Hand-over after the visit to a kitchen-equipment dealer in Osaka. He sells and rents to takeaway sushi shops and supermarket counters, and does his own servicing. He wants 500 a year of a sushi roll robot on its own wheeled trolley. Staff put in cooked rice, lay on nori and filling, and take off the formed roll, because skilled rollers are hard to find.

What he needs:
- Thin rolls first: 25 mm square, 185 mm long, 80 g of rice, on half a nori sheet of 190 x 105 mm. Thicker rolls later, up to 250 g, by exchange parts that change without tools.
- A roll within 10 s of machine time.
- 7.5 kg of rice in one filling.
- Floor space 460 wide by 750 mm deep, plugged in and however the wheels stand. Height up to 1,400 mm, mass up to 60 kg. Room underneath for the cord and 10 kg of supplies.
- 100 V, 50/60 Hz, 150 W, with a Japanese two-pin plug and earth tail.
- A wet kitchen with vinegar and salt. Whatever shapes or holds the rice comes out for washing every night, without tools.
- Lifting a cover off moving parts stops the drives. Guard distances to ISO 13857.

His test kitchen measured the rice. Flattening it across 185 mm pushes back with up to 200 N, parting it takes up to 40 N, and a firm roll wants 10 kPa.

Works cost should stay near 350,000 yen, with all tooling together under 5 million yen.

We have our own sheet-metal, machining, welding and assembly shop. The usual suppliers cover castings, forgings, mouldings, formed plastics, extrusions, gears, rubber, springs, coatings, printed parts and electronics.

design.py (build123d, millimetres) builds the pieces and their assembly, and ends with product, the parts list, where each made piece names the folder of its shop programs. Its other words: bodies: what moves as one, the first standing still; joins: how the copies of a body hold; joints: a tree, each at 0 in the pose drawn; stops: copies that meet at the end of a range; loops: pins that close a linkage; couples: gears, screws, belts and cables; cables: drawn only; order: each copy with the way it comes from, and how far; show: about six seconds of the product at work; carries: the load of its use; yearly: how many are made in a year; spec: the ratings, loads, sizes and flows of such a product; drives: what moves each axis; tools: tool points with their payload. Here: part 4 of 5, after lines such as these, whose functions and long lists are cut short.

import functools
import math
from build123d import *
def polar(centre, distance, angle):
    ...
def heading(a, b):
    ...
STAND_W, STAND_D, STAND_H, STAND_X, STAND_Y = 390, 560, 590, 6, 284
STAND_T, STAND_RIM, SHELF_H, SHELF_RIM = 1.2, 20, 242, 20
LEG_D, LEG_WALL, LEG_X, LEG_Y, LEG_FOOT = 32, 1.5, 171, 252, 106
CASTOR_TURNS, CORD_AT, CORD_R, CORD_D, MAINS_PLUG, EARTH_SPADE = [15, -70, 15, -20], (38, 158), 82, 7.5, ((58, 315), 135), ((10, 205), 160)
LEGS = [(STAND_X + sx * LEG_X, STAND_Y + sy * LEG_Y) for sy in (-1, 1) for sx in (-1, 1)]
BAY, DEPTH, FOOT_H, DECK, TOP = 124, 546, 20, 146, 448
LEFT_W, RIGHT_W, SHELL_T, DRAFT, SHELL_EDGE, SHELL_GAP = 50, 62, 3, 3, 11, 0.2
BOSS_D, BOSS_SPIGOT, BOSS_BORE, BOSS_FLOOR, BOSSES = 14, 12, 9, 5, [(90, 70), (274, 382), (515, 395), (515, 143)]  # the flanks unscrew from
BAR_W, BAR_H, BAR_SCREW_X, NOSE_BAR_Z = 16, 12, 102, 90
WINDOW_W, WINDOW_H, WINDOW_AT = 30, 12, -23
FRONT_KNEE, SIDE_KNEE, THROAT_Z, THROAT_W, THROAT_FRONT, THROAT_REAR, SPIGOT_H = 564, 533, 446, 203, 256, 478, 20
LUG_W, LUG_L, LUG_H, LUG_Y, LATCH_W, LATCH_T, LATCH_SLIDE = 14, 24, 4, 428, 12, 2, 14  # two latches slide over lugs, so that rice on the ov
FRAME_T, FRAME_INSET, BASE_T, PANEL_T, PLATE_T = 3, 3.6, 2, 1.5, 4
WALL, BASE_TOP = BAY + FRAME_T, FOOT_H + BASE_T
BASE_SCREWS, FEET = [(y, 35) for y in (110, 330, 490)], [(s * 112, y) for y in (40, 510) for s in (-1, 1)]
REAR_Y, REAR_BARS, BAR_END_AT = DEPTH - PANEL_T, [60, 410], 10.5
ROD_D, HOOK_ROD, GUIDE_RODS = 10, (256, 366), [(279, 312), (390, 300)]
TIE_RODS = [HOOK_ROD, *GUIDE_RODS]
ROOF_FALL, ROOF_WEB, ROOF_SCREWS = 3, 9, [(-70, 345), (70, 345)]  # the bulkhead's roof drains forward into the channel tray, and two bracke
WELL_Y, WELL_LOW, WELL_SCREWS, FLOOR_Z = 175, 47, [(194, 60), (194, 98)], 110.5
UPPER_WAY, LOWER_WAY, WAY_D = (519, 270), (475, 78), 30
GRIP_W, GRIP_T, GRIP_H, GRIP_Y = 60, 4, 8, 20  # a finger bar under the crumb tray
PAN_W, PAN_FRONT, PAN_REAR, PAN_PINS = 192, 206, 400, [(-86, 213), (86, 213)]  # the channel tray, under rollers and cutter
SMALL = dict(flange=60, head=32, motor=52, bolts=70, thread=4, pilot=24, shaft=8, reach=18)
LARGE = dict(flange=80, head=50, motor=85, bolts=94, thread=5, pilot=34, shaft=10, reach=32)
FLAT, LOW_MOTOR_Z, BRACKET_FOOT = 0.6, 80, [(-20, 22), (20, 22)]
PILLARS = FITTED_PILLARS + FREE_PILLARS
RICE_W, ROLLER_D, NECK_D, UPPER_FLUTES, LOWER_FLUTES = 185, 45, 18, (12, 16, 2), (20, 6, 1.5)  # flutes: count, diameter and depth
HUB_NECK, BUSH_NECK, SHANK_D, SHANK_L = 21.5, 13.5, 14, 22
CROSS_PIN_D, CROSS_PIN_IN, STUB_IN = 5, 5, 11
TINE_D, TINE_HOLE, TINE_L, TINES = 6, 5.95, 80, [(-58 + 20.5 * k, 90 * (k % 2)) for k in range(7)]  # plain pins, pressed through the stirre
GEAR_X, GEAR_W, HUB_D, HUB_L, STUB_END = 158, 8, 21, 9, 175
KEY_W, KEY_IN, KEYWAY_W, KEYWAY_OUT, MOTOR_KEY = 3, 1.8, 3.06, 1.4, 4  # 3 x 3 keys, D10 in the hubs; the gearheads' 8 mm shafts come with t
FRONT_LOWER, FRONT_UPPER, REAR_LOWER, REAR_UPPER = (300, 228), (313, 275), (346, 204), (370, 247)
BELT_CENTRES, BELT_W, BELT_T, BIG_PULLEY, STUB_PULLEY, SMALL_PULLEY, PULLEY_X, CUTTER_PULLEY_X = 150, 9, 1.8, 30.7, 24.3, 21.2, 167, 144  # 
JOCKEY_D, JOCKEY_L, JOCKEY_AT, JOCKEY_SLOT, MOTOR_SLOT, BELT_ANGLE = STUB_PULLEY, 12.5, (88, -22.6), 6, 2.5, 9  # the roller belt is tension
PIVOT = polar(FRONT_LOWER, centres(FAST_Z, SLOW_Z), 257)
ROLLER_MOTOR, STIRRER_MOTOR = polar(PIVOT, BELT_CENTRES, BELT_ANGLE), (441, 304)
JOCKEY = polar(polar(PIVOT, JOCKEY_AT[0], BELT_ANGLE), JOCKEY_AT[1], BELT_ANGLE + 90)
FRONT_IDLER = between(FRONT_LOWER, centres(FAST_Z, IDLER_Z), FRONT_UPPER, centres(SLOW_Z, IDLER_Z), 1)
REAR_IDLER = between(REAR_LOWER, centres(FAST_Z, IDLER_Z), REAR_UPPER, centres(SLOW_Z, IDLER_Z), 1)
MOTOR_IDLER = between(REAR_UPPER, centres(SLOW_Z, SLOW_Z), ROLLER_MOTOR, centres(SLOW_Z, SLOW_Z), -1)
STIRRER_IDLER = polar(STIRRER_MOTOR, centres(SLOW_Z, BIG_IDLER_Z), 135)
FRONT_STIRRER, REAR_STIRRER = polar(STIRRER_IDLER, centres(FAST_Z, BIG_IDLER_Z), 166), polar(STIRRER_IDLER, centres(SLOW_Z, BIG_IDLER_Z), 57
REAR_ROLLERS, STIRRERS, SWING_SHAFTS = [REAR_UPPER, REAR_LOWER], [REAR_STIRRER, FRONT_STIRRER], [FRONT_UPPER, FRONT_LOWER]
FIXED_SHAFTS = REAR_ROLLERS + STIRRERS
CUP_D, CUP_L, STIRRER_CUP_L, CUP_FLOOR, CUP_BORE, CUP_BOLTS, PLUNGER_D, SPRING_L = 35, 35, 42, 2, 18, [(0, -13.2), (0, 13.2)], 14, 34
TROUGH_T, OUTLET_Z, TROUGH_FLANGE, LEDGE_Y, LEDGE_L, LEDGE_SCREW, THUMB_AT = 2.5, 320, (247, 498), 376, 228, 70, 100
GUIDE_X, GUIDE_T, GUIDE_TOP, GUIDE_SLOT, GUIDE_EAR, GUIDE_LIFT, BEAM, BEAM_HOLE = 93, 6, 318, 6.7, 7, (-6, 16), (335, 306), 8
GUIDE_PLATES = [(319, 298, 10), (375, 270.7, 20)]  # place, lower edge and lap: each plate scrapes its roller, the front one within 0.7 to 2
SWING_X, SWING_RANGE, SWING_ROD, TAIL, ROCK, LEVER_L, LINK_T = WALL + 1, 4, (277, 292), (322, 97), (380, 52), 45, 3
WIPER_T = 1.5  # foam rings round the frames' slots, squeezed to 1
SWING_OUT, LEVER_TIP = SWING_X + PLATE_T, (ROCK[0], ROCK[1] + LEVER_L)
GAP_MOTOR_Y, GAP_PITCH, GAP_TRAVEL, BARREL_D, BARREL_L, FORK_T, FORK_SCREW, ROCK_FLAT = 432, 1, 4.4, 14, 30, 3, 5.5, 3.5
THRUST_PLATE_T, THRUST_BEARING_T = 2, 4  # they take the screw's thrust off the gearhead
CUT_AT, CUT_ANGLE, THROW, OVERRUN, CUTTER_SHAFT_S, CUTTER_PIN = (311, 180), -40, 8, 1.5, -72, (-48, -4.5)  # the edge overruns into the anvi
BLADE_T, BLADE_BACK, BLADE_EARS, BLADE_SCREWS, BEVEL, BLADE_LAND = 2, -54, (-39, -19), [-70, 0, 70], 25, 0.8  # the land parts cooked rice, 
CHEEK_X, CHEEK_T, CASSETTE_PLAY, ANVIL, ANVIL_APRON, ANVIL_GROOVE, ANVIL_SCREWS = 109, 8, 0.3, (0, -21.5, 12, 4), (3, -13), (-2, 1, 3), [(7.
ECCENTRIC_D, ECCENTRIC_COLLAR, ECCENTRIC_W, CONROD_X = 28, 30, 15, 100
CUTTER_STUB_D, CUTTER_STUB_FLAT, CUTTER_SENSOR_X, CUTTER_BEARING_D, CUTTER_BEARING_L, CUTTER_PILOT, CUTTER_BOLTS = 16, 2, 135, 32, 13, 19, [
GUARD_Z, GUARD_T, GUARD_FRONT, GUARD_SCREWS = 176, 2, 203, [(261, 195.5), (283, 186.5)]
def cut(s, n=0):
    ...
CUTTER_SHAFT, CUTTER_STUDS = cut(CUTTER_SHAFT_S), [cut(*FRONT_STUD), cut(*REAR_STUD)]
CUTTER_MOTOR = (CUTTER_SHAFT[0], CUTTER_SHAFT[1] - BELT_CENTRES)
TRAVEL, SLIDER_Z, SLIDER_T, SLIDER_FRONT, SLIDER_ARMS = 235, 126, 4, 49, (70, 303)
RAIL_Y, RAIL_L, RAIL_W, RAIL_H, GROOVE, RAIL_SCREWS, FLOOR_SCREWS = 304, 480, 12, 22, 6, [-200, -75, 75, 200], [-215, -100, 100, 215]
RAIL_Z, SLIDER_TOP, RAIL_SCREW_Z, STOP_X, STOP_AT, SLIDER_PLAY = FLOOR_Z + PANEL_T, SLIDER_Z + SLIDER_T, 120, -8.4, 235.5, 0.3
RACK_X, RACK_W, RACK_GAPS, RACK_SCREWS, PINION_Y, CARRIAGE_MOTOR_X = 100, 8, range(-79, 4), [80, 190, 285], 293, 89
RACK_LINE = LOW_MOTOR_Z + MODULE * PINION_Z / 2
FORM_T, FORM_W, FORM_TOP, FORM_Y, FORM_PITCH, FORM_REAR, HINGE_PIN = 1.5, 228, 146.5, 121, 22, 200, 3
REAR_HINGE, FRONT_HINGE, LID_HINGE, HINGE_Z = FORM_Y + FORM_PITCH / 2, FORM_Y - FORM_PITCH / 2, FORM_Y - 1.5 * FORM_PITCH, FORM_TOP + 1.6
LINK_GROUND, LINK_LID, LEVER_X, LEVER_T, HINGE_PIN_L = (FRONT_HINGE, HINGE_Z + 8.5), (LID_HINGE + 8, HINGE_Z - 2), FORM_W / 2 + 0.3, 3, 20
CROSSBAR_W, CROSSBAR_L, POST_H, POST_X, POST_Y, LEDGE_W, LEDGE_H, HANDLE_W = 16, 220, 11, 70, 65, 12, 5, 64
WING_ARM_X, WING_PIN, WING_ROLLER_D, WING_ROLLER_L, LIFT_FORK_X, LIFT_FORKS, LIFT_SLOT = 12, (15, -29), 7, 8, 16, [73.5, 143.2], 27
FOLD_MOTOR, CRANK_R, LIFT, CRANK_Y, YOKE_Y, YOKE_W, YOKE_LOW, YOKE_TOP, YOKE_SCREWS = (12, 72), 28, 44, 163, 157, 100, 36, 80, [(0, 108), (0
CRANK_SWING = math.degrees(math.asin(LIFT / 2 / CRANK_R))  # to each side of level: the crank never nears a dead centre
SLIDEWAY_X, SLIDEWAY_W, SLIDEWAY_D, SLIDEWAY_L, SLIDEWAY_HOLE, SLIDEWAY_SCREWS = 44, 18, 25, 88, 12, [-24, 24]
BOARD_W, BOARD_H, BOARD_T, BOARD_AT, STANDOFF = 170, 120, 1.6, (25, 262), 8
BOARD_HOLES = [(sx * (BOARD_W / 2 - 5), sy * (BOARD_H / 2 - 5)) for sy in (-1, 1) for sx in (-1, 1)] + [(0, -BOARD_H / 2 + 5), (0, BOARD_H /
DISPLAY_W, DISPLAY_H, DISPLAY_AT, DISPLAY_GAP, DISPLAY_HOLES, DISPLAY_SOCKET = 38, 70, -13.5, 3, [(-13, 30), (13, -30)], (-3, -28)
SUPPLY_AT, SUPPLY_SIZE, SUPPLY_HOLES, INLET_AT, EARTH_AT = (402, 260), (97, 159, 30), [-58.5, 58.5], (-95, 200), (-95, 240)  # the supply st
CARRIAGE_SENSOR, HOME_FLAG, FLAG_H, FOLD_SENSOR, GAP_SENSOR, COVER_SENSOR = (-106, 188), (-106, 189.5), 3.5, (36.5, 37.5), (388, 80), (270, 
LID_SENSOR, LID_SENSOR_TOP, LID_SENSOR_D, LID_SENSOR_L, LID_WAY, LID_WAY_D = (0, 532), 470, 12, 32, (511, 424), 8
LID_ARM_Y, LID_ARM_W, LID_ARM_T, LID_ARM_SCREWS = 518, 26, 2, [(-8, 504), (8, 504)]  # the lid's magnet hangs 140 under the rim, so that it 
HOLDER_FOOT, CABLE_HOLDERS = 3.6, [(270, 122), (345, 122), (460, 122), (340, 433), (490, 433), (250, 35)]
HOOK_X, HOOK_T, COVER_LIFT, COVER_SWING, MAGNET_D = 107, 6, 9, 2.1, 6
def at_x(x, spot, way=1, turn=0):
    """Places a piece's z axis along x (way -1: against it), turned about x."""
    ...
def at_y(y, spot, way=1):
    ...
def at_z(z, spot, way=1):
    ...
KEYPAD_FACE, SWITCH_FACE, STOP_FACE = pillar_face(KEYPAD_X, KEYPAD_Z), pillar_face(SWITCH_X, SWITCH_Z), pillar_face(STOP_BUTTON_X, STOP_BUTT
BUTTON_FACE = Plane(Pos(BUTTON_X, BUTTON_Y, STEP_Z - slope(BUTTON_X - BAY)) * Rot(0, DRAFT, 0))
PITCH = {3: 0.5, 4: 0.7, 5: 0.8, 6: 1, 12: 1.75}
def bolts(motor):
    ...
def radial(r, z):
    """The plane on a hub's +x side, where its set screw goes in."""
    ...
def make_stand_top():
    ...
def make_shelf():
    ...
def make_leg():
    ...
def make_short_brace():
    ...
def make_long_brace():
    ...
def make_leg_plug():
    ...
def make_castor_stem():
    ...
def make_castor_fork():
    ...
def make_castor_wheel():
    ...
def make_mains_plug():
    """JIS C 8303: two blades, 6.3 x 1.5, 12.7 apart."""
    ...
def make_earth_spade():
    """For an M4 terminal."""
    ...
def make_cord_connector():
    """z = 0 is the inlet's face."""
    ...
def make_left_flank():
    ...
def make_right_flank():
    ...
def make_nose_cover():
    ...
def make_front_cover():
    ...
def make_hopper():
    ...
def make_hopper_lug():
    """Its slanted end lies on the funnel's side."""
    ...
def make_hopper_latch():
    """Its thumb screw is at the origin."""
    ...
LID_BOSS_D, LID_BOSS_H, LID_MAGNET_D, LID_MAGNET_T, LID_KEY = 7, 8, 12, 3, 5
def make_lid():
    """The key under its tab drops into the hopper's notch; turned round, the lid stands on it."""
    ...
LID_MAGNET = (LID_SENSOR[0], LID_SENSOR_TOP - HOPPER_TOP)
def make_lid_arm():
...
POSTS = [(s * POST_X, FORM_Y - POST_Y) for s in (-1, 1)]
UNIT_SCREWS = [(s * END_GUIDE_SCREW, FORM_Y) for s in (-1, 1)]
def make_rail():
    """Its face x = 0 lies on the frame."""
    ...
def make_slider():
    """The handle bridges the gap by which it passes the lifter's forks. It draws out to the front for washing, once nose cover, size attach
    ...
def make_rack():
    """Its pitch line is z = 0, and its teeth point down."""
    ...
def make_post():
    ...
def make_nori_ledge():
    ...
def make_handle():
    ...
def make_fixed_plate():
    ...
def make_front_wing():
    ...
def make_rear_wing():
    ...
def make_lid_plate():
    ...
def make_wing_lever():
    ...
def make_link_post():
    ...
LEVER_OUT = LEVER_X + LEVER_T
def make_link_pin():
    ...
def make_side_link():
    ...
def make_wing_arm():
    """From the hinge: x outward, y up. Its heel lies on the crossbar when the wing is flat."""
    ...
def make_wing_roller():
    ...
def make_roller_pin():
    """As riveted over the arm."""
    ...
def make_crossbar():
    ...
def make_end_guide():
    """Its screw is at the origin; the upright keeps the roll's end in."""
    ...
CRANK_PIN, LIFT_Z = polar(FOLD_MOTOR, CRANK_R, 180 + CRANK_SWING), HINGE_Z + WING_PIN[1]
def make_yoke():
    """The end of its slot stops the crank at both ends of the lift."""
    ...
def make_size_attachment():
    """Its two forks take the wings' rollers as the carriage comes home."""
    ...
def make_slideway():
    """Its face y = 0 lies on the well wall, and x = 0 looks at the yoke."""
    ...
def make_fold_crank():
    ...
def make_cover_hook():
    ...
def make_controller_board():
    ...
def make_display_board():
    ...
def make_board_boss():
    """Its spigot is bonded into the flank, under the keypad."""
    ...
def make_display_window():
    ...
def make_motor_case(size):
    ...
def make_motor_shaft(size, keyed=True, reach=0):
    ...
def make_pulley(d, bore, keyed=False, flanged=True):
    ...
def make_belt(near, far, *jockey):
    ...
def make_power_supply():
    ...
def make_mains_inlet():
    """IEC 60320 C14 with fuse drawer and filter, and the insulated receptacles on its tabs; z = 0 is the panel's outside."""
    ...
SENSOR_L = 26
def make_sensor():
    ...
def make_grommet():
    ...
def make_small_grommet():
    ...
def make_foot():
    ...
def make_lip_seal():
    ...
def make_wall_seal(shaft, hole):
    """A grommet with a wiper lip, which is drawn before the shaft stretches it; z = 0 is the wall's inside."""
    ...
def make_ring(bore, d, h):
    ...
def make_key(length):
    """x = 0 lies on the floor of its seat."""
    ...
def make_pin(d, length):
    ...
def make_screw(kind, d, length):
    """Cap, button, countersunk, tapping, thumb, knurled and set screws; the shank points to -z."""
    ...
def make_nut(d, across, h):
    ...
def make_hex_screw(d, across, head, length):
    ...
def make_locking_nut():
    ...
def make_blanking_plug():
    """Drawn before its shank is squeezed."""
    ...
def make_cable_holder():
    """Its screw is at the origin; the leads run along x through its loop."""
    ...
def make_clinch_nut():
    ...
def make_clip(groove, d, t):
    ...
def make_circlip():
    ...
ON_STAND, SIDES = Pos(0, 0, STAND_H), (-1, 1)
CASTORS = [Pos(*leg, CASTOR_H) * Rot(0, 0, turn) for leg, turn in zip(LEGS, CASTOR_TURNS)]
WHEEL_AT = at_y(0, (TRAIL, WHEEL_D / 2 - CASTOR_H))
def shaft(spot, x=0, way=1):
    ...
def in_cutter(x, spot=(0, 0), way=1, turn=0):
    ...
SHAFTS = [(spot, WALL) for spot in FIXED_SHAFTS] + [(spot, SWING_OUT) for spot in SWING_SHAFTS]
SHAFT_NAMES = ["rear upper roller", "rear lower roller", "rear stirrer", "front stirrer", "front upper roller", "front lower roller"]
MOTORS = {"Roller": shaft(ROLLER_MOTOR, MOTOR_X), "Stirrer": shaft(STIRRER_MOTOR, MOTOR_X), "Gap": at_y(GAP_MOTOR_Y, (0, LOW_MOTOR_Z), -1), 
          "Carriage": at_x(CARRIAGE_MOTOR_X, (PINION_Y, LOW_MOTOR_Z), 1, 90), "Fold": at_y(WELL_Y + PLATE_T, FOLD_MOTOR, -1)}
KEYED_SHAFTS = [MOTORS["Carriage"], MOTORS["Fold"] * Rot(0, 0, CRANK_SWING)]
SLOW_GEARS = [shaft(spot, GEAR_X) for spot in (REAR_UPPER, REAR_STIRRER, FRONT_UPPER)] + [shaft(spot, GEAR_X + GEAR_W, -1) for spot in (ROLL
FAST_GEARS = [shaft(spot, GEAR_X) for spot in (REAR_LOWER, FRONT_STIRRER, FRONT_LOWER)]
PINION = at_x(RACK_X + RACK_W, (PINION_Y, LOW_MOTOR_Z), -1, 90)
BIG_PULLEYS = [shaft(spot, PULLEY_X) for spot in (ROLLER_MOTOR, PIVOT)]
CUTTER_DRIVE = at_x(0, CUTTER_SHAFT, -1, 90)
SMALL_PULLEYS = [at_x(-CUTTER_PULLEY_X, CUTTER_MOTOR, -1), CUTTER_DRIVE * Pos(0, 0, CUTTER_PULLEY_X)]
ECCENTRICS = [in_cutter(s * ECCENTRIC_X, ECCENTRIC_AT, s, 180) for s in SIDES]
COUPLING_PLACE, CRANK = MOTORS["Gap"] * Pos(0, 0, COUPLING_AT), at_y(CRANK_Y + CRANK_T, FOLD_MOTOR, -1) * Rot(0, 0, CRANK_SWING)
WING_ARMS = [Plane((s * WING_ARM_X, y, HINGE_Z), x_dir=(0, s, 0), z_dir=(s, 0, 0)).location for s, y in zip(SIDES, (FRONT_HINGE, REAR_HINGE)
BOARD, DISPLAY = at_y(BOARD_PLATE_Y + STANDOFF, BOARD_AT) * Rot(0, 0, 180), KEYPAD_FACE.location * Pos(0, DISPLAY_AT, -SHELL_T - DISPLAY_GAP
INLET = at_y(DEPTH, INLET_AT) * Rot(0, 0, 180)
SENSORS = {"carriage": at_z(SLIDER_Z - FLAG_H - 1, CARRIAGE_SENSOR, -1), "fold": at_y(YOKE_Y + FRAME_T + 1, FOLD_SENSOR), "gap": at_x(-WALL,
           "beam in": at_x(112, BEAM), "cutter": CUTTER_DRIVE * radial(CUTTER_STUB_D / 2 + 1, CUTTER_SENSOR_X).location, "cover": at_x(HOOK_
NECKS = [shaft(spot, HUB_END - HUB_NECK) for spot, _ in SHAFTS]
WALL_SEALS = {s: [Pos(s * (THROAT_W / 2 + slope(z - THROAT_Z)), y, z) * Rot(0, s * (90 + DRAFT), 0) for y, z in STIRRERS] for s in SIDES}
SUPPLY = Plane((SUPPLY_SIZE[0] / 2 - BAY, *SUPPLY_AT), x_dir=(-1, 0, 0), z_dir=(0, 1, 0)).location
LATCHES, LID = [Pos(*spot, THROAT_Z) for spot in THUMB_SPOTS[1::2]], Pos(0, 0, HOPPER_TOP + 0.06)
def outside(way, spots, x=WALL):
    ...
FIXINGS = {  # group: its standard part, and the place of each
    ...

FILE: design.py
    "sensor nuts": ("Thin nut M5", [at_z(FLOOR_Z, CARRIAGE_SENSOR, -1), at_z(RAIL_Z, CARRIAGE_SENSOR), at_y(WELL_Y, FOLD_SENSOR, -1), at_x(-BAY, GAP_SENSOR), *outside(-1, [BEAM]), *outside(1, [BEAM, COVER_SENSOR]),
                                    CUTTER_DRIVE * radial(CUTTER_BEARING_D / 2, CUTTER_SENSOR_X).location]),
}


def places(part):
    return [place for name, spots in FIXINGS.values() if name == part for place in spots]


def fixings(group, *which):
    """The copies' names in a group; which picks some, counted from 0."""
    groups, (part, spots) = list(FIXINGS), FIXINGS[group]
    first = sum(len(FIXINGS[g][1]) for g in groups[:groups.index(group)] if FIXINGS[g][0] == part)
    return [f"{part}-{first + k + 1}" for k in which or range(len(spots))]


def on(piece, *spots):
    """Copies of a piece on the machine."""
    return [ON_STAND * spot * piece for spot in spots or [Location()]]


def screws(part, kind, d, length):
    return on(make_screw(kind, d, length), *places(part))


if __name__ == "__main__":
    assembly = Compound(children=[
        Pos(STAND_X, STAND_Y, STAND_H) * make_stand_top(),  # Stand top-1
        Pos(STAND_X, STAND_Y, SHELF_H) * make_shelf(),  # Shelf-1
        *[Pos(*spot, LEG_FOOT) * leg for leg in [make_leg()] for spot in LEGS],  # Leg
        *[Pos(STAND_X, STAND_Y + s * LEG_Y, STAND_H - STAND_T) * bar for bar in [make_short_brace()] for s in SIDES],  # Short brace
        *[Pos(STAND_X + s * LEG_X, STAND_Y, STAND_H - STAND_T) * Rot(0, 0, 90) * bar for bar in [make_long_brace()] for s in SIDES],  # Long brace
        *[Pos(*spot, LEG_FOOT) * plug for plug in [make_leg_plug()] for spot in LEGS],  # Leg plug
        *[place * stem for stem in [make_castor_stem()] for place in CASTORS],  # Castor stem
        *[place * fork for fork in [make_castor_fork()] for place in CASTORS],  # Castor fork
        *[place * WHEEL_AT * wheel for wheel in [make_castor_wheel()] for place in CASTORS],  # Castor wheel
        Pos(*MAINS_PLUG[0], SHELF_H) * Rot(0, 0, MAINS_PLUG[1]) * make_mains_plug(),  # Mains plug-1
        Pos(*EARTH_SPADE[0], SHELF_H) * Rot(0, 0, EARTH_SPADE[1]) * make_earth_spade(),  # Earth spade-1
        *on(make_cord_connector(), INLET * Pos(0, 0, 2.5)),  # Cord connector
        *on(make_base()),  # Base
        *on(make_foot(), *[Pos(*spot) for spot in FEET]),  # Foot
        *on(make_tray_runner(), *[Pos(x, 0, BASE_TOP) for x, _ in RUNNER_SCREWS]),  # Tray runner
        *on(make_crumb_tray(), Pos(0, 0, BASE_TOP)),  # Crumb tray
        *on(make_tray_grip(), Pos(0, GRIP_Y, BASE_TOP)),  # Tray grip
        *on(make_channel_tray(), Pos(0, 0, RAIL_Z)),  # Channel tray
        *on(make_pin(4, 8), *[Pos(*spot, FLOOR_Z) for spot in PAN_PINS]),  # Tray pin
        *on(make_left_frame()),  # Left frame
        *on(make_right_frame()),  # Right frame
        *on(make_well_wall()),  # Well wall
        *on(make_channel_floor()),  # Channel floor
        *on(make_floor_rim(), Pos(0, 0, RAIL_Z)),  # Floor rim
        *on(make_bulkhead()),  # Bulkhead
        *on(make_rear_panel()),  # Rear panel
        *on(make_edge_seal()),  # Edge seal
        *on(make_board_plate()),  # Board plate
        *on(make_rear_hatch()),  # Rear hatch
        *on(make_roof_bracket(), *[Pos(x, 0, 0) for x, _ in ROOF_SCREWS]),  # Roof bracket
        *on(make_lead_guard()),  # Lead guard
        *on(make_cross_bar(), Pos(0, 0, NOSE_BAR_Z), *[Pos(0, REAR_Y, z) * Rot(0, 0, 180) for z in REAR_BARS]),  # Cross bar
        *on(make_tie_rod(), *[at_x(0, spot) for spot in TIE_RODS]),  # Tie rod
        *on(make_hopper_ledge(), *[Pos(s * BAY, LEDGE_Y, LEDGE_Z) * Rot(0, 0, 90 - 90 * s) for s in SIDES]),  # Hopper ledge
        *on(make_motor_bracket(), *BRACKETS),  # Motor bracket
        *on(make_motor_plate()),  # Motor plate
        *on(make_motor_pillar(), *outside(1, PILLARS, 0)),  # Motor pillar
        *on(make_left_flank()),  # Left flank
        *on(make_right_flank()),  # Right flank
        *on(make_left_boss(), *outside(-1, BOSSES)),  # Left boss
        *on(make_right_boss(), *outside(1, BOSSES)),  # Right boss
        *on(make_nose_cover()),  # Nose cover
        *on(make_front_cover()),  # Front cover
        *on(make_cover_hook(), Pos(-HOOK_X - HOOK_T, 0, 0), Pos(HOOK_X, 0, 0)),  # Cover hook
        *on(make_pin(MAGNET_D, HOOK_T), at_x(HOOK_X, COVER_SENSOR)),  # Cover magnet
        *on(make_hopper()),  # Hopper
        *on(make_hopper_lug(), *[Pos(s * THROAT_W / 2, LUG_Y, THROAT_Z) * Rot(0, 0, 90 - 90 * s) for s in SIDES]),  # Hopper lug
        *on(make_hopper_latch(), *LATCHES),  # Hopper latch
        *on(make_lid(), LID),  # Lid
        *on(make_lid_arm(), LID),  # Lid arm
        *on(make_ring(3.2, LID_MAGNET_D, LID_MAGNET_T), LID * at_y(LID_ARM_Y, LID_MAGNET)),  # Lid magnet
        *on(make_lower_hopper()),  # Lower hopper
        *on(make_wall_seal(*HUB_SEAL), *WALL_SEALS[1]),  # Hub seal
        *on(make_wall_seal(*STEM_SEAL), *WALL_SEALS[-1]),  # Stem seal
        *on(make_guide_cheek(), Pos(-GUIDE_X - GUIDE_T, 0, 0), Pos(GUIDE_X, 0, 0)),  # Guide cheek
        *on(make_beam_window(), *[at_x(s * GUIDE_X, BEAM, s) for s in SIDES]),  # Beam window
        *on(make_guide_front(), Pos(0, GUIDE_PLATES[0][0], 0)),  # Guide front
        *on(make_guide_back(), Pos(0, GUIDE_PLATES[1][0], 0)),  # Guide back
        *on(make_upper_roller(), shaft(REAR_UPPER), shaft(FRONT_UPPER)),  # Upper roller
        *on(make_lower_roller(), shaft(REAR_LOWER), shaft(FRONT_LOWER)),  # Lower roller
        *on(make_stirrer(), shaft(REAR_STIRRER), shaft(FRONT_STIRRER)),  # Stirrer
        *on(make_pin(TINE_D, TINE_L), *[shaft(spot) * Rot(0, 0, turn) * radial(-TINE_L / 2, z).location for spot in STIRRERS for z, turn in TINES]),  # Tine
        *on(make_drive_hub(), *NECKS),  # Drive hub
        *on(make_roller_bush(), *[shaft(spot, -RICE_W / 2, -1) for spot in REAR_ROLLERS + SWING_SHAFTS]),  # Roller bush
        *on(make_pin(CROSS_PIN_D, NECK_D), *[neck * radial(-NECK_D / 2, HUB_NECK - CROSS_PIN_IN).location for neck in NECKS]),  # Cross pin
        *on(make_drive_stub(), *map(shaft, FIXED_SHAFTS)),  # Drive stub
        *on(make_swing_stub(), *map(shaft, SWING_SHAFTS)),  # Swing stub
        *on(make_bearing_housing(), *[at_x(plate, spot) for spot, plate in SHAFTS]),  # Bearing housing
        *on(make_lip_seal(), *[at_x(plate - 3, spot) for spot, plate in SHAFTS]),  # Lip seal
        *on(make_ring(17.7, 28, 8), *[at_x(plate + x, spot) for spot, plate in SHAFTS for x in (4, 12)]),  # Bearing outer
        *on(make_ring(12, 17.1, 8), *[at_x(plate + x, spot) for spot, plate in SHAFTS for x in (4, 12)]),  # Bearing inner
        *on(make_plunger_cup(), *[at_x(-plate, spot, -1) for spot, plate in SHAFTS if spot not in STIRRERS]),  # Plunger cup
        *on(make_stirrer_cup(), *outside(-1, STIRRERS)),  # Stirrer cup
        *on(make_plunger_spring(), *[at_x(-spring_seat(plate, STIRRER_CUP_L if spot in STIRRERS else CUP_L), spot, -1) for spot, plate in SHAFTS]),  # Plunger spring
        *on(make_roller_plunger(), *outside(-1, REAR_ROLLERS, 0)),  # Roller plunger
        *on(make_stirrer_plunger(), *[at_x(0, spot, -1, 90) for spot in STIRRERS]),  # Stirrer plunger
        *on(make_ring(39, 45, WIPER_T), *[at_x(s * SWING_X, spot, -s) for s in SIDES for spot in SWING_SHAFTS]),  # Wiper ring
        *on(make_swing_plunger(), *outside(-1, SWING_SHAFTS, 0)),  # Swing plunger
        *on(make_slow_gear(), *SLOW_GEARS),  # Slow gear
        *on(make_fast_gear(), *FAST_GEARS),  # Fast gear
        *on(make_pivot_gear(), shaft(PIVOT, GEAR_X)),  # Pivot gear
        *on(make_roller_idler(), shaft(REAR_IDLER, GEAR_X), shaft(FRONT_IDLER, GEAR_X)),  # Roller idler
        *on(make_motor_idler(), shaft(MOTOR_IDLER, GEAR_X)),  # Motor idler
        *on(make_stirrer_idler(), shaft(STIRRER_IDLER, GEAR_X)),  # Stirrer idler
        *on(make_frame_stud(), at_x(0, REAR_IDLER)),  # Frame stud
        *on(make_swing_stud(), at_x(0, FRONT_IDLER)),  # Swing stud
        *on(make_plate_stud(), *outside(1, [MOTOR_IDLER, STIRRER_IDLER, JOCKEY], 0)),  # Plate stud
        *on(make_pulley(BIG_PULLEY, 10, keyed=True), BIG_PULLEYS[0]),  # Motor pulley
        *on(make_pulley(BIG_PULLEY, 16, flanged=False), BIG_PULLEYS[1]),  # Pivot pulley
        *on(make_ring(8.1, JOCKEY_D, BELT_W + 2), at_x(PULLEY_X + 0.5, JOCKEY)),  # Jockey pulley
        *on(make_ring(5, 8, JOCKEY_L), at_x(IDLER_END, JOCKEY)),  # Jockey sleeve
        *on(make_belt(BIG_PULLEY, BIG_PULLEY, (JOCKEY_AT, JOCKEY_D / 2)), at_x(PULLEY_X + 1.5, PIVOT, 1, BELT_ANGLE)),  # Roller belt
        *on(make_left_swing_plate()),  # Left swing plate
        *on(make_right_swing_plate()),  # Right swing plate
        *on(make_swing_rod(), at_x(0, SWING_ROD)),  # Swing rod
        *on(make_pivot_pin(), at_x(0, PIVOT, -1)),  # Pivot pin
        *on(make_pivot_axle(), at_x(0, PIVOT)),  # Pivot axle
        *on(make_ring(10, 12, AXLE_BUSH_L), at_x(AXLE_BUSH_X, PIVOT)),  # Axle bush
        *on(make_flanged_bush(), *[at_x(0, spot, s) for spot in (PIVOT, ROCK) for s in SIDES]),  # Flanged bush
        *on(make_gap_pin(), *[at_x(0, spot, s) for spot in (TAIL, LEVER_TIP) for s in SIDES]),  # Gap pin
        *on(make_gap_link(), *[at_x(s * (SWING_OUT + 0.3), TAIL, s) for s in SIDES]),  # Gap link
        *on(make_rock_lever(), *[at_x(s * SWING_X, ROCK, s, 90) for s in SIDES]),  # Rock lever
        *on(make_rock_shaft(), at_x(0, ROCK, 1, 90)),  # Rock shaft
        *on(make_gap_fork(), Pos(0, ROCK[0], ROCK[1] + ROCK_FLAT)),  # Gap fork
        *on(make_barrel_nut(), at_x(0, (ROCK[0], LOW_MOTOR_Z))),  # Barrel nut
        *on(make_screw_coupling(), COUPLING_PLACE),  # Screw coupling
        *on(make_screw("rod", 6, 50), COUPLING_PLACE * Pos(0, 0, COUPLING_BORE + 50)),  # Gap screw
        *on(make_nut(6, 10, 3.2), COUPLING_PLACE * Pos(0, 0, COUPLING_L)),  # Lock nut
        *on(make_thrust_plate(), MOTORS["Gap"] * Pos(0, 0, PLATE_T)),  # Thrust plate
        *on(make_ring(8.1, 21, THRUST_BEARING_T), COUPLING_PLACE * Pos(0, 0, -THRUST_BEARING_T)),  # Thrust bearing
        *on(make_cutter_cheek(), in_cutter(-CHEEK_OUT), in_cutter(CHEEK_X)),  # Cutter cheek
        *on(make_cutter_stud(), *outside(-1, CUTTER_STUDS, 0), *outside(1, CUTTER_STUDS, 0)),  # Cutter stud
        *on(make_finger_guard()),  # Finger guard
        *on(make_cutter_handle(), Pos(0, 0, GUARD_Z + GUARD_T)),  # Cutter handle
        *on(make_cutter_stub(), CUTTER_DRIVE),  # Cutter stub
        *on(make_cutter_bearing(), CUTTER_DRIVE),  # Cutter bearing
        *on(make_cutter_anvil(), in_cutter(0)),  # Cutter anvil
        *on(make_blade(), in_cutter(0, (BLADE_TIP, -BLADE_T / 2)) * Rot(-90, 0, 0)),  # Blade
        *on(make_cutter_bar(), in_cutter(0, CUTTER_PIN, 1, 90)),  # Cutter bar
        *on(make_conrod(), *[in_cutter(s * (CONROD_X + 0.1), ECCENTRIC_AT, s, heading(ECCENTRIC_AT, CUTTER_PIN)) for s in SIDES]),  # Conrod
        *on(make_eccentric(), *ECCENTRICS),  # Eccentric
        *on(make_cutter_shaft(), in_cutter(0, (CUTTER_SHAFT_S, 0), 1, 180)),  # Cutter shaft
        *on(make_pulley(SMALL_PULLEY, 8), SMALL_PULLEYS[0]),  # Cutter pulley
        *on(make_pulley(STUB_PULLEY, 8, flanged=False), SMALL_PULLEYS[1]),  # Stub pulley
        *on(make_belt(SMALL_PULLEY, STUB_PULLEY), at_x(-CUTTER_PULLEY_X - 1.5, CUTTER_MOTOR, -1, 90)),  # Cutter belt
        *on(make_rail(), *[Pos(s * BAY, RAIL_Y, RAIL_Z) * Rot(0, 0, 90 - 90 * s) for s in SIDES]),  # Rail
        *on(make_slider(), Pos(0, 0, SLIDER_Z)),  # Slider
        *on(make_rack(), Pos(RACK_X, 0, RACK_LINE)),  # Rack
        *on(make_carriage_pinion(), PINION),  # Carriage pinion
        *on(make_post(), *[Pos(*spot, SLIDER_TOP) for spot in POSTS]),  # Post
        *on(make_nori_ledge(), Pos(0, POSTS[0][1], SLIDER_TOP + POST_H)),  # Nori ledge
        *on(make_handle(), Pos(0, 0, SLIDER_TOP)),  # Handle
        *on(make_crossbar(), Pos(0, FORM_Y, SLIDER_TOP)),  # Crossbar
        *on(make_end_guide(), *[Pos(*spot, FORM_TOP) * Rot(0, 0, 90 - 90 * s) for spot, s in zip(UNIT_SCREWS, SIDES)]),  # End guide
        *on(make_fixed_plate(), Pos(0, 0, FORM_TOP)),  # Fixed plate
        *on(make_front_wing(), Pos(0, 0, FORM_TOP)),  # Front wing
        *on(make_rear_wing(), Pos(0, 0, FORM_TOP)),  # Rear wing
        *on(make_lid_plate(), Pos(0, 0, FORM_TOP)),  # Top wing
        *on(make_pin(HINGE_PIN, HINGE_PIN_L), *[at_x(s * (LEVER_OUT - 0.1 - HINGE_PIN_L), (y, HINGE_Z), s) for y in (FRONT_HINGE, REAR_HINGE, LID_HINGE) for s in SIDES]),  # Hinge pin
        *on(make_wing_arm(), *WING_ARMS),  # Wing arm
        *on(make_wing_roller(), *[arm * Pos(*WING_PIN, PLATE_T / 2 + 0.15) for arm in WING_ARMS]),  # Wing roller
        *on(make_roller_pin(), *[arm * Pos(*WING_PIN, -PLATE_T / 2) for arm in WING_ARMS]),  # Roller pin
        *on(make_wing_lever(), Pos(LEVER_X, 0, 0), Pos(-LEVER_OUT, 0, 0)),  # Wing lever

        *on(make_link_post(), Pos(LEVER_X, 0, 0), Pos(-LEVER_OUT, 0, 0)),  # Link post
        *on(make_side_link(), *[at_x(s * (LEVER_OUT + 0.25), LINK_GROUND, s, heading(LINK_GROUND, LINK_LID)) for s in (1, -1)]),  # Side link
        *on(make_link_pin(), *[at_x(0, spot, s) for s in (1, -1) for spot in (LINK_GROUND, LINK_LID)]),  # Link pin
        *on(make_slideway(), *[Pos(s * SLIDEWAY_X, WELL_Y, SLIDEWAY_Z) * Rot(0, 90 - 90 * s, 0) for s in SIDES]),  # Slideway
        *on(make_yoke()),  # Yoke
        *on(make_size_attachment()),  # Size attachment
        *on(make_fold_crank(), CRANK),  # Fold crank
        *on(make_ring(5, 16, 5), at_y(YOKE_Y - 1, CRANK_PIN)),  # Crank bearing
        *on(make_ring(5, 8, 2), at_y(CRANK_Y - 2, CRANK_PIN)),  # Crank shim
        *on(make_motor_case("large"), MOTORS["Roller"]),  # Roller motor
        *on(make_motor_shaft("large"), MOTORS["Roller"]),  # Roller motor shaft
        *on(make_motor_case("large"), MOTORS["Stirrer"]),  # Stirrer motor
        *on(make_motor_shaft("large"), MOTORS["Stirrer"]),  # Stirrer motor shaft
        *on(make_motor_case("small"), MOTORS["Gap"]),  # Gap motor
        *on(make_motor_shaft("small", keyed=False), MOTORS["Gap"]),  # Gap motor shaft
        *on(make_motor_case("small"), MOTORS["Cutter"]),  # Cutter motor
        *on(make_motor_shaft("small", keyed=False, reach=CUTTER_STUB_END - BAY), MOTORS["Cutter"]),  # Cutter motor shaft
        *on(make_motor_case("small"), MOTORS["Carriage"]),  # Carriage motor
        *on(make_motor_shaft("small"), KEYED_SHAFTS[0]),  # Carriage motor shaft
        *on(make_motor_case("small"), MOTORS["Fold"]),  # Fold motor
        *on(make_motor_shaft("small"), KEYED_SHAFTS[1]),  # Fold motor shaft
        *on(make_controller_board(), BOARD),  # Controller board
        *on(make_ring(3, 4.2, STANDOFF), *[BOARD * Pos(*spot, -STANDOFF) for spot in BOARD_HOLES]),  # Standoff
        *on(make_display_board(), DISPLAY),  # Display board
        *on(make_board_boss(), *[DISPLAY * Pos(*spot, BOARD_T) for spot in DISPLAY_HOLES]),  # Board boss
        *on(make_display_window(), KEYPAD_FACE.location * Pos(0, WINDOW_AT, -1)),  # Display window
        *on(make_keypad(), KEYPAD_FACE.location),  # Keypad
        *on(make_button_body(), STOP_FACE.location),  # Stop button
        *on(make_button_cap(), STOP_FACE.location),  # Stop button cap
        *on(make_power_switch(), SWITCH_FACE.location),  # Power switch
        *on(make_button_body(), BUTTON_FACE.location),  # Start button
        *on(make_button_cap(), BUTTON_FACE.location),  # Start button cap
        *on(make_panel_nut(), *[face.location * Pos(0, 0, -SHELL_T) * Rot(180, 0, 0) for face in (SWITCH_FACE, BUTTON_FACE, STOP_FACE)]),  # Panel nut
        *on(make_power_supply(), SUPPLY),  # Power supply
        *on(make_mains_inlet(), INLET),  # Mains inlet
        *on(make_pin(4, 12), at_y(DEPTH, EARTH_AT, -1)),  # Earth stud
        *on(make_ring(4.3, 8, 0.8), at_y(REAR_Y, EARTH_AT, -1)),  # Toothed washer
        *on(make_nut(4, 7, 3.2), at_y(REAR_Y - 0.8, EARTH_AT, -1)),  # Earth nut
        *on(make_sensor(), *[SENSORS[name] for name in ("carriage", "fold", "gap", "cutter")]),  # Home sensor
        *on(make_sensor(), SENSORS["beam out"], SENSORS["beam in"]),  # Rice sensor
        *on(make_sensor(), SENSORS["cover"]),  # Cover sensor
        *on(make_pin(LID_SENSOR_D, LID_SENSOR_L), SENSORS["lid"]),  # Lid sensor
        *on(make_nut(LID_SENSOR_D, 17, 4), *places("Sensor nut M12")),  # Sensor nut M12
        *on(make_small_grommet(), at_x(WALL, LID_WAY, -1)),  # Small grommet
        *on(make_grommet(), at_x(-WALL, UPPER_WAY), at_x(-WALL, LOWER_WAY), at_x(WALL, UPPER_WAY, -1)),  # Grommet
        *screws("Button screw M3x6", "button", 3, 6),  # Button screw M3x6
        *screws("Button screw M3x8", "button", 3, 8),  # Button screw M3x8
        *screws("Button screw M4x10", "button", 4, 10),  # Button screw M4x10
        *screws("Button screw M4x12", "button", 4, 12),  # Button screw M4x12
        *screws("Button screw M4x16", "button", 4, 16),  # Button screw M4x16
        *screws("Button screw M4x20", "button", 4, 20),  # Button screw M4x20
        *screws("Button screw M4x6", "button", 4, 6),  # Button screw M4x6
        *screws("Button screw M4x8", "button", 4, 8),  # Button screw M4x8
        *screws("Button screw M5x12", "button", 5, 12),  # Button screw M5x12
        *screws("Button screw M5x45", "button", 5, 45),  # Button screw M5x45
        *screws("Cap screw M3x16", "cap", 3, 16),  # Cap screw M3x16
        *screws("Cap screw M3x25", "cap", 3, 25),  # Cap screw M3x25
        *screws("Cap screw M3x30", "cap", 3, 30),  # Cap screw M3x30
        *screws("Cap screw M3x40", "cap", 3, 40),  # Cap screw M3x40
        *screws("Cap screw M4x12", "cap", 4, 12),  # Cap screw M4x12
        *screws("Cap screw M4x30", "cap", 4, 30),  # Cap screw M4x30
        *screws("Cap screw M5x16", "cap", 5, 16),  # Cap screw M5x16
        *screws("Cap screw M5x25", "cap", 5, 25),  # Cap screw M5x25
        *screws("Cap screw M5x40", "cap", 5, 40),  # Cap screw M5x40
        *screws("Cap screw M5x50", "cap", 5, 50),  # Cap screw M5x50
        *screws("Countersunk screw M4x20", "sunk", 4, 20),  # Countersunk screw M4x20
        *screws("Set screw M4x4", "set", 4, 4),  # Set screw M4x4
        *screws("Set screw M4x5", "set", 4, 5),  # Set screw M4x5
        *screws("Set screw M4x6", "set", 4, 6),  # Set screw M4x6
        *screws("Set screw M4x8", "set", 4, 8),  # Set screw M4x8
        *screws("Tapping screw 2.9x6.5", "tapping", 2.9, 6.5),  # Tapping screw 2.9x6.5
        *screws("Tapping screw 2.9x9.5", "tapping", 2.9, 9.5),  # Tapping screw 2.9x9.5
        *screws("Knurled screw M3x8", "knurled", 3, 8),  # Knurled screw M3x8
        *screws("Knurled screw M3x20", "knurled", 3, 20),  # Knurled screw M3x20
        *screws("Thumb screw", "thumb", 4, 12),  # Thumb screw
        *screws("Long thumb screw", "thumb", 4, 25),  # Long thumb screw
        *on(make_key(14), *places("Key 14")),  # Key 14
        *on(make_key(28), *places("Key 28")),  # Key 28
        *on(make_hex_screw(5, 8, FLAG_H, 6), *places("Hex screw M5x6")),  # Hex screw M5x6
        *on(make_blanking_plug(), *places("Blanking plug")),  # Blanking plug
        *on(make_locking_nut(), *places("Locking nut M5")),  # Locking nut M5
        *on(make_ring(5.4, 9, 1.8), *places("Wedge washer M5")),  # Wedge washer M5
        *on(make_cable_holder(), *outside(1, CABLE_HOLDERS)),  # Cable holder
        *on(make_ring(5.3, 10, 1), *places("Washer M5")),  # Washer M5
        *on(make_ring(4.3, 12, 1), *places("Large washer M4")),  # Large washer M4
        *on(make_ring(5.3, 15, 1.2), *places("Large washer M5")),  # Large washer M5
        *on(make_ring(4.3, 9, 0.8), *places("Washer M4")),  # Washer M4
        *on(make_nut(5, 8, 4.7), *places("Nut M5")),  # Nut M5
        *on(make_clinch_nut(), *places("Clinch nut")),  # Clinch nut
        *on(make_nut(5, 8, 2.5), *places("Thin nut M5")),  # Thin nut M5
        *on(make_clip(8, 16, 1), *places("E-clip 8")),  # E-clip 8
        *on(make_clip(6, 12, 0.7), *places("E-clip 6")),  # E-clip 6
        *on(make_circlip(), *places("Circlip")),  # Circlip
    ])


# ---- The product
def n(piece, *numbers):
    return [f"{piece}-{k}" for k in numbers or [1]]


def world(x, spot):
    return [x, spot[0], spot[1] + STAND_H]


def point(place, x=0, y=0, z=0):
    return list((ON_STAND * place * Pos(x, y, z)).position)


def axis(place):
    return list(Plane(place).z_dir)


X, Y, Z, LEFT, FORE, DOWN = [1, 0, 0], [0, 1, 0], [0, 0, 1], [-1, 0, 0], [0, -1, 0], [0, 0, -1]
BLUE, PALE, STEEL = "#86c1f2 plastic", "#e2e3e6 plastic", "stainless steel"
MADE = {  # material and finish: pieces
    ("stainless steel 304", "polished stainless steel"): ["Stand top", "Shelf", "Leg", "Leg plug", "Short brace", "Long brace", "Crumb tray", "Nori ledge", "Channel floor",
                                                          "Floor rim", "Tray grip", "Channel tray", "Cutter handle"],
    ("stainless steel 304", STEEL): ["Base", "Left frame", "Right frame", "Well wall", "Bulkhead", "Rear panel", "Cross bar", "Tie rod", "Hopper ledge", "Motor bracket", "Motor plate", "Left swing plate", "Right swing plate",
                                     "Swing rod", "Gap link", "Rock lever", "Rock shaft", "Gap fork", "Blade", "Slider", "Handle", "Wing arm", "Yoke", "Size attachment", "Fold crank", "Plunger spring",
                                     "Thrust plate", "Pivot pin", "Pivot axle", "Link pin", "Roller pin", "Board plate", "Rear hatch", "Roof bracket", "Lid arm", "Lead guard", "Hopper latch", "Finger guard", "Cutter anvil",
                                     "Wing lever", "Link post"],
    ("stainless steel 304", "#d3cec2 paint"): ["Fixed plate", "Front wing", "Rear wing", "Top wing"],
    ("stainless steel 303", STEEL): ["Drive stub", "Swing stub", "Roller plunger", "Stirrer plunger", "Swing plunger", "Frame stud", "Swing stud", "Plate stud", "Screw coupling",
                                     "Cutter bar", "Eccentric", "Cutter shaft", "Rack", "Post", "Motor pillar", "Drive hub", "Cutter stud", "Cutter stub"],
    ("steel C45", "blackened steel"): ["Slow gear", "Fast gear"],
    ("aluminium 6061-T6", "aluminium"): ["Bearing housing"],
    ("phosphor bronze", "bronze"): ["Flanged bush", "Gap pin", "Side link", "Barrel nut", "Pivot gear", "Carriage pinion", "Roller idler", "Motor idler", "Stirrer idler"],
    ("acetal (POM)", "white plastic"): ["Guide cheek", "Guide front", "Guide back", "Stirrer", "Plunger cup", "Stirrer cup", "Cutter cheek", "Conrod", "End guide", "Slideway", "Wing roller", "Roller bush", "Cutter bearing"],
    ("acetal (POM)", "black plastic"): ["Tray runner", "Rail", "Crossbar"],
    ("HDPE", "white plastic"): ["Upper roller", "Lower roller"],
    ("ABS V0", BLUE): ["Left flank", "Right flank", "Nose cover", "Left boss", "Right boss", "Board boss"],
    ("PP", "#79b6ea plastic"): ["Hopper", "Hopper lug"],
    ("PP", PALE): ["Lid", "Lower hopper"],
    ("PC", "#dfe2ea plastic"): ["Front cover"],
    ("acrylic", "clear"): ["Cover hook"],
    ("copolyester", "clear"): ["Beam window"],
    ("acrylic", "dark grey plastic"): ["Display window"],
    ("FR4", "green"): ["Controller board", "Display board"],
}
PIECES = {name: {"folder": name.lower().replace(" ", "_"), "material": material, "finish": finish} for (material, finish), names in MADE.items() for name in names}


def thread(male, d, pitch, start, end):
    return {"male": male, "d": d, "pitch": pitch, "from": list(start), "to": list(end)}


def bought(name, finish, material, grams, *threads):
    return {"bought": name, "finish": finish, "material": material, "grams": grams, **({"threads": list(threads)} if threads else {})}


PIECES["Roller pin"]["set"] = True
PIECES["Barrel nut"]["threads"] = [thread(False, 6, GAP_PITCH, (-BARREL_D / 2, 0, 0), (BARREL_D / 2, 0, 0))]
GEARMOTORS = {"Roller": (LARGE, "25 W, 100:1, 30 rpm, 5.5 N m, with Hall pulses", 2300), "Stirrer": (LARGE, "25 W, 100:1, 30 rpm, 5.5 N m", 2300), "Gap": (SMALL, "6 W, 25:1, 120 rpm, 0.35 N m, with Hall pulses", 950),
              "Cutter": (SMALL, "6 W, 50:1, 60 rpm, 0.7 N m", 950), "Carriage": (SMALL, "15 W, 100:1, 30 rpm, 3 N m, with Hall pulses", 1000), "Fold": (SMALL, "15 W, 100:1, 30 rpm, 3 N m, with Hall pulses", 1000)}
for motor, (size, rating, grams) in GEARMOTORS.items():
    sold_as = f"DC gear motor 24 V {rating}"
    PIECES[f"{motor} motor"] = bought(sold_as, "grey paint", "steel", grams, *[thread(False, size["thread"], PITCH[size["thread"]], (*spot, 0), (*spot, -12)) for spot in bolts(size)])
    PIECES[f"{motor} motor shaft"] = bought(sold_as, "steel", "steel", 30 if size is LARGE else 14)
CASTOR, BUTTON, SENSOR_THREAD = "swivel castor 60 mm, M12 stem, with brake", "mushroom push button 22 mm, green, 24 V, IP65", thread(True, 5, 0.5, (0, 0, 0), (0, 0, SENSOR_L))
JOCKEY_UNIT = "timing idler 5M, 16 teeth, on sealed ball bearings, bore 5"
STOP_BUTTON = "latching mushroom stop button 22 mm, red on yellow, turned to release, 24 V, IP65"
STANDARD = {"Button": "ISO7380", "Cap": "ISO4762", "Set": "ISO4026", "Countersunk": "ISO10642", "Tapping": "TAPPING", "Hex": "ISO4017"}
PIECES |= {part: {"bought": f"{STANDARD[part.split()[0]]} {part.split()[-1]}", "finish": STEEL} for part, _ in FIXINGS.values() if part.split()[0] in STANDARD}
PIECES |= {part: {"bought": name, "finish": STEEL} for part, name in {
    "Washer M5": "ISO7089 M5", "Nut M5": "ISO4032 M5", "Clinch nut": "CLINCH M4", "Thin nut M5": "ISO4035 M5x0.5", "E-clip 8": "DIN6799 8", "E-clip 6": "DIN6799 6", "Locking nut M5": "ISO7040 M5", "Washer M4": "ISO7089 M4",
    # The ball bearings are the sealed kind, 2RS, greased for life
    "Hinge pin": "ISO2338 3x20", "Tine": "ISO2338 6x80", "Gap screw": "ROD M6x50", "Lock nut": "ISO4035 M6", "Bearing outer": "BEARING 6001", "Bearing inner": "BEARING 6001", "Crank bearing": "BEARING 625", "Standoff": "STANDOFF M3x8",
    "Earth stud": "STUD M4x12", "Earth nut": "ISO4032 M4", "Cover magnet": "MAGNET 6x6", "Tray pin": "ISO2338 4x8"}.items()}
PIECES |= {
    "Castor stem": bought(CASTOR, "chrome", "steel", 60, thread(True, 12, 1.75, (0, 0, 0), (0, 0, 20))),
    "Castor fork": bought(CASTOR, "chrome", "steel", 120),
    "Castor wheel": bought(CASTOR, "white plastic", "PA6", 55),
    "Mains plug": bought("moulded plug of a 100 V 7 A mains cord set", "black plastic", "PVC", 35),
    "Earth spade": bought("fork terminal on the earth tail of a 100 V 7 A mains cord set", "chrome", "brass", 1),
    "Cord connector": bought("moulded IEC 60320 C13 connector of a 100 V 7 A mains cord set", "black plastic", "PVC", 35),
    "Foot": bought("rubber foot 26 x 20 with a steel washer, for M4", "black rubber", "rubber", 14),
    "Lip seal": bought("rotary shaft lip seal 15 x 28 x 7, food grade", "black rubber", "rubber FKM", 5),
    "Motor pulley": bought("flanged timing pulley 5M, 20 teeth, bore 10 with keyway", "aluminium", "aluminium", 23, thread(False, 4, 0.7, (BIG_PULLEY / 2, 0, 6), (5 + KEYWAY_OUT, 0, 6))),
    "Pivot pulley": bought("plain timing pulley 5M, 20 teeth, bore 16", "aluminium", "aluminium", 18, thread(False, 4, 0.7, (BIG_PULLEY / 2, 0, 6), (8, 0, 6))),
    "Cutter pulley": bought("flanged timing pulley 5M, 14 teeth, bore 8", "aluminium", "aluminium", 11, thread(False, 4, 0.7, (SMALL_PULLEY / 2, 0, 6), (4, 0, 6))),
    "Stub pulley": bought("plain timing pulley 5M, 16 teeth, bore 8", "aluminium", "aluminium", 13, thread(False, 4, 0.7, (STUB_PULLEY / 2, 0, 6), (4, 0, 6))),
    "Jockey pulley": bought(JOCKEY_UNIT, "aluminium", "aluminium", 13),
    "Jockey sleeve": bought(JOCKEY_UNIT, "steel", "steel", 3),
    "Axle bush": bought("wrapped plain bush ISO 3547 10 x 12 x 15, PTFE lined", "steel", "steel", 4),
    "Roller belt": bought("timing belt 405-5M-9", "black rubber", "rubber", 14),
    "Cutter belt": bought("timing belt 375-5M-9", "black rubber", "rubber", 13),
    "Crank shim": bought("bearing spacer 5 x 8 x 2", STEEL, "stainless steel", 0.5),
    "Toothed washer": bought("toothed lock washer DIN 6798 M4", STEEL, "stainless steel", 0.2),
    "Large washer M4": bought("large washer ISO 7093 M4", STEEL, "stainless steel", 0.8),
    "Large washer M5": bought("large washer ISO 7093 M5", STEEL, "stainless steel", 1.5),
    "Edge seal": bought("silicone edge seal with a 6 mm hollow bulb, for 1.5 sheet, food grade, 890 long", "white plastic", "silicone", 34),
    "Hub seal": bought("silicone grommet with a wiper lip, food grade, for a 24 hole and an 18 shaft", "white plastic", "silicone", 1.2),
    "Stem seal": bought("silicone grommet with a wiper lip, food grade, for an 18 hole and a 12 shaft", "white plastic", "silicone", 0.9),
    "Blanking plug": bought("silicone blanking plug for a 9 mm hole", BLUE, "silicone", 0.3),
    "Lid magnet": bought("ring magnet 12 x 3.2 x 3, epoxy coated", "black plastic", "steel", 2.4),
    "Sensor nut M12": bought("sensor nut M12x1", STEEL, "stainless steel", 4, thread(False, 12, 1, (0, 0, 0), (0, 0, 4))),
    "Thumb screw": bought("knurled thumb screw M4x12", STEEL, "stainless steel", 6, thread(True, 4, 0.7, (0, 0, 0), (0, 0, -12))),
    "Long thumb screw": bought("knurled thumb screw M4x25", STEEL, "stainless steel", 7, thread(True, 4, 0.7, (0, 0, 0), (0, 0, -25))),
    **{f"Knurled screw M3x{length}": bought(f"flat knurled thumb screw M3x{length}", STEEL, "stainless steel", grams, thread(True, 3, 0.5, (0, 0, 0), (0, 0, -length))) for length, grams in ((8, 1.9), (20, 2.5))},
    "Cross pin": bought("grooved pin ISO 8740 5x18", STEEL, "stainless steel", 2.8),
    "Circlip": bought("circlip DIN 471 12 x 1", STEEL, "stainless steel", 0.5) | {"flexible": True},
    "Key 14": bought("parallel key DIN 6885 B 3x3x14", "steel", "steel", 1),
    "Key 28": bought("parallel key DIN 6885 B 3x3x28", "steel", "steel", 2),
    "Wedge washer M5": bought("wedge lock washer pair M5, 5.4 x 9 x 1.8", STEEL, "stainless steel", 0.5),
    "Thrust bearing": bought("needle thrust bearing AXK 0821 between two AS washers, 8 x 21 x 4", "steel", "steel", 7),
    "Wiper ring": bought("self-adhesive silicone foam ring 39 x 45 x 1.5 with a PTFE face", "white plastic", "foam", 0.3),
    "Cable holder": bought("stand-off cable holder with a twist lock, for an M4 screw", "white plastic", "PA6", 1.5),
    "Keypad": bought("membrane keypad, 15 keys, self-adhesive, 5 V", "#1f3c96 plastic", "PET", 9),
    "Stop button": bought(STOP_BUTTON, "#f4c20d plastic", "PA6", 30, thread(True, 22, 1, (0, 0, 0), (0, 0, -16))),
    "Stop button cap": bought(STOP_BUTTON, "#d01f1f plastic", "PC", 10),
    "Power switch": bought("two-pole mains switch 100 V 6 A in a splash guard, 22 mm neck", PALE, "PC", 55, thread(True, 22, 1, (0, 0, 0), (0, 0, -16))),
    "Start button": bought(BUTTON, "chrome", "PA6", 30, thread(True, 22, 1, (0, 0, 0), (0, 0, -16))),
    "Start button cap": bought(BUTTON, "#1fbf55 plastic", "PC", 10),
    "Panel nut": bought("panel nut M22x1", "black plastic", "PA6", 2, thread(False, 22, 1, (0, 0, 0), (0, 0, 5))),
    "Power supply": bought("enclosed power supply 100 V AC to 24 V DC 150 W", "aluminium", "aluminium", 480, *[thread(False, 3, 0.5, *[(SUPPLY_SIZE[0] / 2 - deep, y, SUPPLY_SIZE[2] / 2) for deep in (0, 4)]) for y in SUPPLY_HOLES]),
    "Mains inlet": bought("snap-in IEC 60320 C14 inlet with 3.15 A fuse and filter, 100 V", "black plastic", "PA6", 55),
    "Home sensor": bought("inductive proximity sensor M5, range 2.5 mm, 24 V 0.2 W", STEEL, "stainless steel", 3, SENSOR_THREAD),
    "Rice sensor": bought("through-beam photoelectric sensor M5, 24 V 0.3 W", STEEL, "stainless steel", 3, SENSOR_THREAD),
    "Cover sensor": bought("reed switch M5, 24 V 0.5 A", STEEL, "stainless steel", 3, SENSOR_THREAD),
    "Lid sensor": bought("reed switch M12, range 10 mm, 24 V 0.5 A", STEEL, "stainless steel", 15, thread(True, 12, 1, (0, 0, 0), (0, 0, LID_SENSOR_L))),
    "Small grommet": bought("rubber grommet for an 8 mm hole, bore 4", "black rubber", "rubber", 0.4),
    "Grommet": bought("rubber grommet for a 30 mm hole, bore 24", "black rubber", "rubber", 4),
}

SHAFT_PIECES = [["Upper roller-1", "Drive stub-1", "Slow gear-1", *fixings("slow gears", 0)], ["Lower roller-1", "Drive stub-2", "Fast gear-1", *fixings("fast gears", 0)],
                ["Stirrer-1", "Drive stub-3", "Slow gear-2", *fixings("slow gears", 1), *n("Tine", *range(1, 8))], ["Stirrer-2", "Drive stub-4", "Fast gear-2", *fixings("fast gears", 1), *n("Tine", *range(8, 15))],
                ["Upper roller-2", "Swing stub-1", "Slow gear-3", *fixings("slow gears", 2)], ["Lower roller-2", "Swing stub-2", "Fast gear-3", *fixings("fast gears", 2)]]
BUSHES = {k: f"Roller bush-{b}" for b, k in enumerate((0, 1, 4, 5), 1)}
CUP_COPIES = [*n("Plunger cup", 1, 2), *n("Stirrer cup", 1, 2), *n("Plunger cup", 3, 4)]
PLUNGER_COPIES = [*n("Roller plunger", 1, 2), *n("Stirrer plunger", 1, 2), *n("Swing plunger", 1, 2)]
BODIES = {
    "frame": ["Stand top-1", "Base-1"],
    **{name: [*pieces, f"Cross pin-{k + 1}", f"Drive hub-{k + 1}", *([BUSHES[k]] if k in BUSHES else []), *n("Bearing inner", 2 * k + 1, 2 * k + 2), *fixings("stub clips", k), *fixings("stub keys", k)] for k, (name, pieces) in enumerate(zip(SHAFT_NAMES, SHAFT_PIECES))},
    "roller motor": ["Roller motor shaft-1", "Slow gear-4", "Motor pulley-1", *fixings("slow gears", 3), *fixings("motor pulley"), *fixings("large motor keys", 0)],
    "stirrer motor": ["Stirrer motor shaft-1", "Slow gear-5", *fixings("slow gears", 4), *fixings("large motor keys", 1)],
    "motor idler": ["Motor idler-1"], "rear idler": ["Roller idler-1"], "front idler": ["Roller idler-2"], "stirrer idler": ["Stirrer idler-1"],
    "pivot gear": ["Pivot gear-1", "Pivot pulley-1", *fixings("pivot pulley")], "jockey": ["Jockey pulley-1"],
    "gap arm": ["Left swing plate-1", "Right swing plate-1", "Swing rod-1", "Pivot pin-1", "Pivot axle-1", "Swing stud-1", *n("Gap pin", 1, 2), *n("Bearing outer", 9, 10, 11, 12), *n("Swing plunger", 1, 2),
                *[copy for piece in ("Bearing housing", "Lip seal", "Plunger spring") for copy in n(piece, 5, 6)], *CUP_COPIES[4:], *n("Wiper ring", *range(1, 5)), *fixings("stud washers", 1),
                *[copy for group in ("swing rod", "swing cups", "swing housings", "swing stud", "swing washer", "pivot clip") for copy in fixings(group)]],
    "left gap link": ["Gap link-1"], "right gap link": ["Gap link-2"],
    "rock shaft": ["Rock shaft-1", "Gap fork-1", *n("Rock lever", 1, 2), *n("Gap pin", 3, 4), *fixings("fork"), *fixings("rock levers"), *fixings("lever washers")],
    "gap nut": ["Barrel nut-1"],
    "gap screw": ["Gap motor shaft-1", "Screw coupling-1", "Gap screw-1", "Lock nut-1", "Thrust bearing-1", *fixings("coupling")],
    "cutter motor": ["Cutter motor shaft-1", "Cutter pulley-1", *fixings("small pulleys", 0)],
    "cutter shaft": ["Cutter shaft-1", "Cutter stub-1", "Stub pulley-1", *n("Eccentric", 1, 2), *fixings("small pulleys", 1), *fixings("eccentrics")],
    "left conrod": ["Conrod-1"], "right conrod": ["Conrod-2"],
    "cutter": ["Blade-1", "Cutter bar-1", *fixings("blade"), *fixings("conrod clips")],
    "carriage pinion": ["Carriage motor shaft-1", "Carriage pinion-1", *fixings("pinion"), *fixings("small motor keys", 0)],
    "carriage": ["Slider-1", "Rack-1", *n("Post", 1, 2), "Nori ledge-1", "Handle-1", "Crossbar-1", *n("End guide", 1, 2), "Fixed plate-1", *n("Link post", 1, 2), *n("Link pin", 1, 3),
                 *[copy for group in ("rack", "ledge", "handle", "home flag", "forming unit") for copy in fixings(group)]],
    "front wing": ["Front wing-1", "Wing arm-1", "Wing roller-1", "Roller pin-1", *n("Hinge pin", 1, 2, 5, 6)], "rear wing": ["Rear wing-1", "Wing arm-2", "Wing roller-2", "Roller pin-2", *n("Hinge pin", 3, 4)],
    "top wing": ["Top wing-1", *n("Wing lever", 1, 2), *n("Link pin", 2, 4)], "side link": ["Side link-1"], "left side link": ["Side link-2"],
    "fold crank": ["Fold motor shaft-1", "Fold crank-1", "Crank bearing-1", "Crank shim-1", *fixings("crank"), *fixings("crank pin"), *fixings("small motor keys", 1)],
    "lifter": ["Yoke-1", "Size attachment-1", *fixings("attachment")],
    "front cover": ["Front cover-1", *n("Cover hook", 1, 2), "Cover magnet-1"], "lid": ["Lid-1", "Lid arm-1", "Lid magnet-1", *fixings("lid arm"), *fixings("lid magnet")], "crumb tray": ["Crumb tray-1", "Tray grip-1"], "start button": ["Start button cap-1"], "stop button": ["Stop button cap-1"],
    **{f"castor {k}": n("Castor fork", k) for k in range(1, 5)}, **{f"wheel {k}": n("Castor wheel", k) for k in range(1, 5)},
}


def joint(kind, name, parent, at, way, **more):
    return {"name": name, "type": kind, "on": parent, "moves": name, "at": at, "axis": way, **more}


CUT_WAY, GAP_TURNS = [0, *polar((0, 0), 1, CUT_ANGLE)], 360 * GAP_TRAVEL / GAP_PITCH
JOINTS = [
    joint("hinge", "gap arm", "frame", world(0, PIVOT), X, range=[-SWING_RANGE, SWING_RANGE]),  # 11 mm at the upper nip, which meters the rice (13 to 24), and 4.7 to 9 at the lower one
    *[joint("hinge", name, "frame" if plate == WALL else "gap arm", world(plate + 12, spot), X) for name, (spot, plate) in zip(SHAFT_NAMES, SHAFTS)],
    *[joint("hinge", name, "frame", world(GEAR_X, spot), X) for name, spot in (("roller motor", ROLLER_MOTOR), ("stirrer motor", STIRRER_MOTOR), ("motor idler", MOTOR_IDLER), ("rear idler", REAR_IDLER), ("stirrer idler", STIRRER_IDLER))],
    *[joint("hinge", name, "gap arm", world(GEAR_X, spot), X) for name, spot in (("pivot gear", PIVOT), ("front idler", FRONT_IDLER))],
    joint("hinge", "jockey", "frame", world(PULLEY_X + 6, JOCKEY), X),
    joint("hinge", "gap screw", "frame", point(MOTORS["Gap"]), Y, range=[-GAP_TURNS, GAP_TURNS]),
    joint("slide", "gap nut", "frame", world(0, (ROCK[0], LOW_MOTOR_Z)), Y, range=[-GAP_TRAVEL, GAP_TRAVEL]),
    joint("hinge", "rock shaft", "frame", world(0, ROCK), X),
    *[joint("hinge", name, "rock shaft", world(s * (SWING_OUT + 2), LEVER_TIP), X) for name, s in zip(("left gap link", "right gap link"), SIDES)],
    joint("hinge", "cutter motor", "frame", world(-BAY, CUTTER_MOTOR), X),
    joint("hinge", "cutter shaft", "frame", world(0, CUTTER_SHAFT), X),
    joint("slide", "cutter", "frame", world(0, cut(CUTTER_PIN[0])), CUT_WAY, range=[-0.2, 2 * THROW + 0.2]),
    *[joint("hinge", name, "cutter shaft", world(s * (CONROD_X + 2), cut(*ECCENTRIC_AT)), X) for name, s in zip(("left conrod", "right conrod"), SIDES)],
    joint("slide", "carriage", "frame", world(0, (FORM_Y, SLIDER_Z)), Y, range=[0, TRAVEL]),
    joint("hinge", "carriage pinion", "frame", point(PINION), X),
    joint("hinge", "fold crank", "frame", point(MOTORS["Fold"]), Y, range=[0, 2 * CRANK_SWING]),
    joint("slide", "lifter", "frame", world(0, (YOKE_Y, YOKE_TOP)), Z, range=[0, LIFT]),
    joint("hinge", "front wing", "carriage", world(0, (FRONT_HINGE, HINGE_Z)), LEFT, range=[0, 90]),
    joint("hinge", "rear wing", "carriage", world(0, (REAR_HINGE, HINGE_Z)), X, range=[0, 90]),
    joint("hinge", "top wing", "front wing", world(0, (LID_HINGE, HINGE_Z)), LEFT),
    *[joint("hinge", name, "carriage", world(s * (LEVER_OUT + 1), LINK_GROUND), X) for name, s in zip(("left side link", "side link"), SIDES)],
    joint("hinge", "front cover", "frame", world(HOOK_X + HOOK_T / 2, HOOK_ROD), LEFT, range=[0, COVER_SWING], lifts_off=True),  # it hangs on its hooks and is lifted off; the swing is only their play
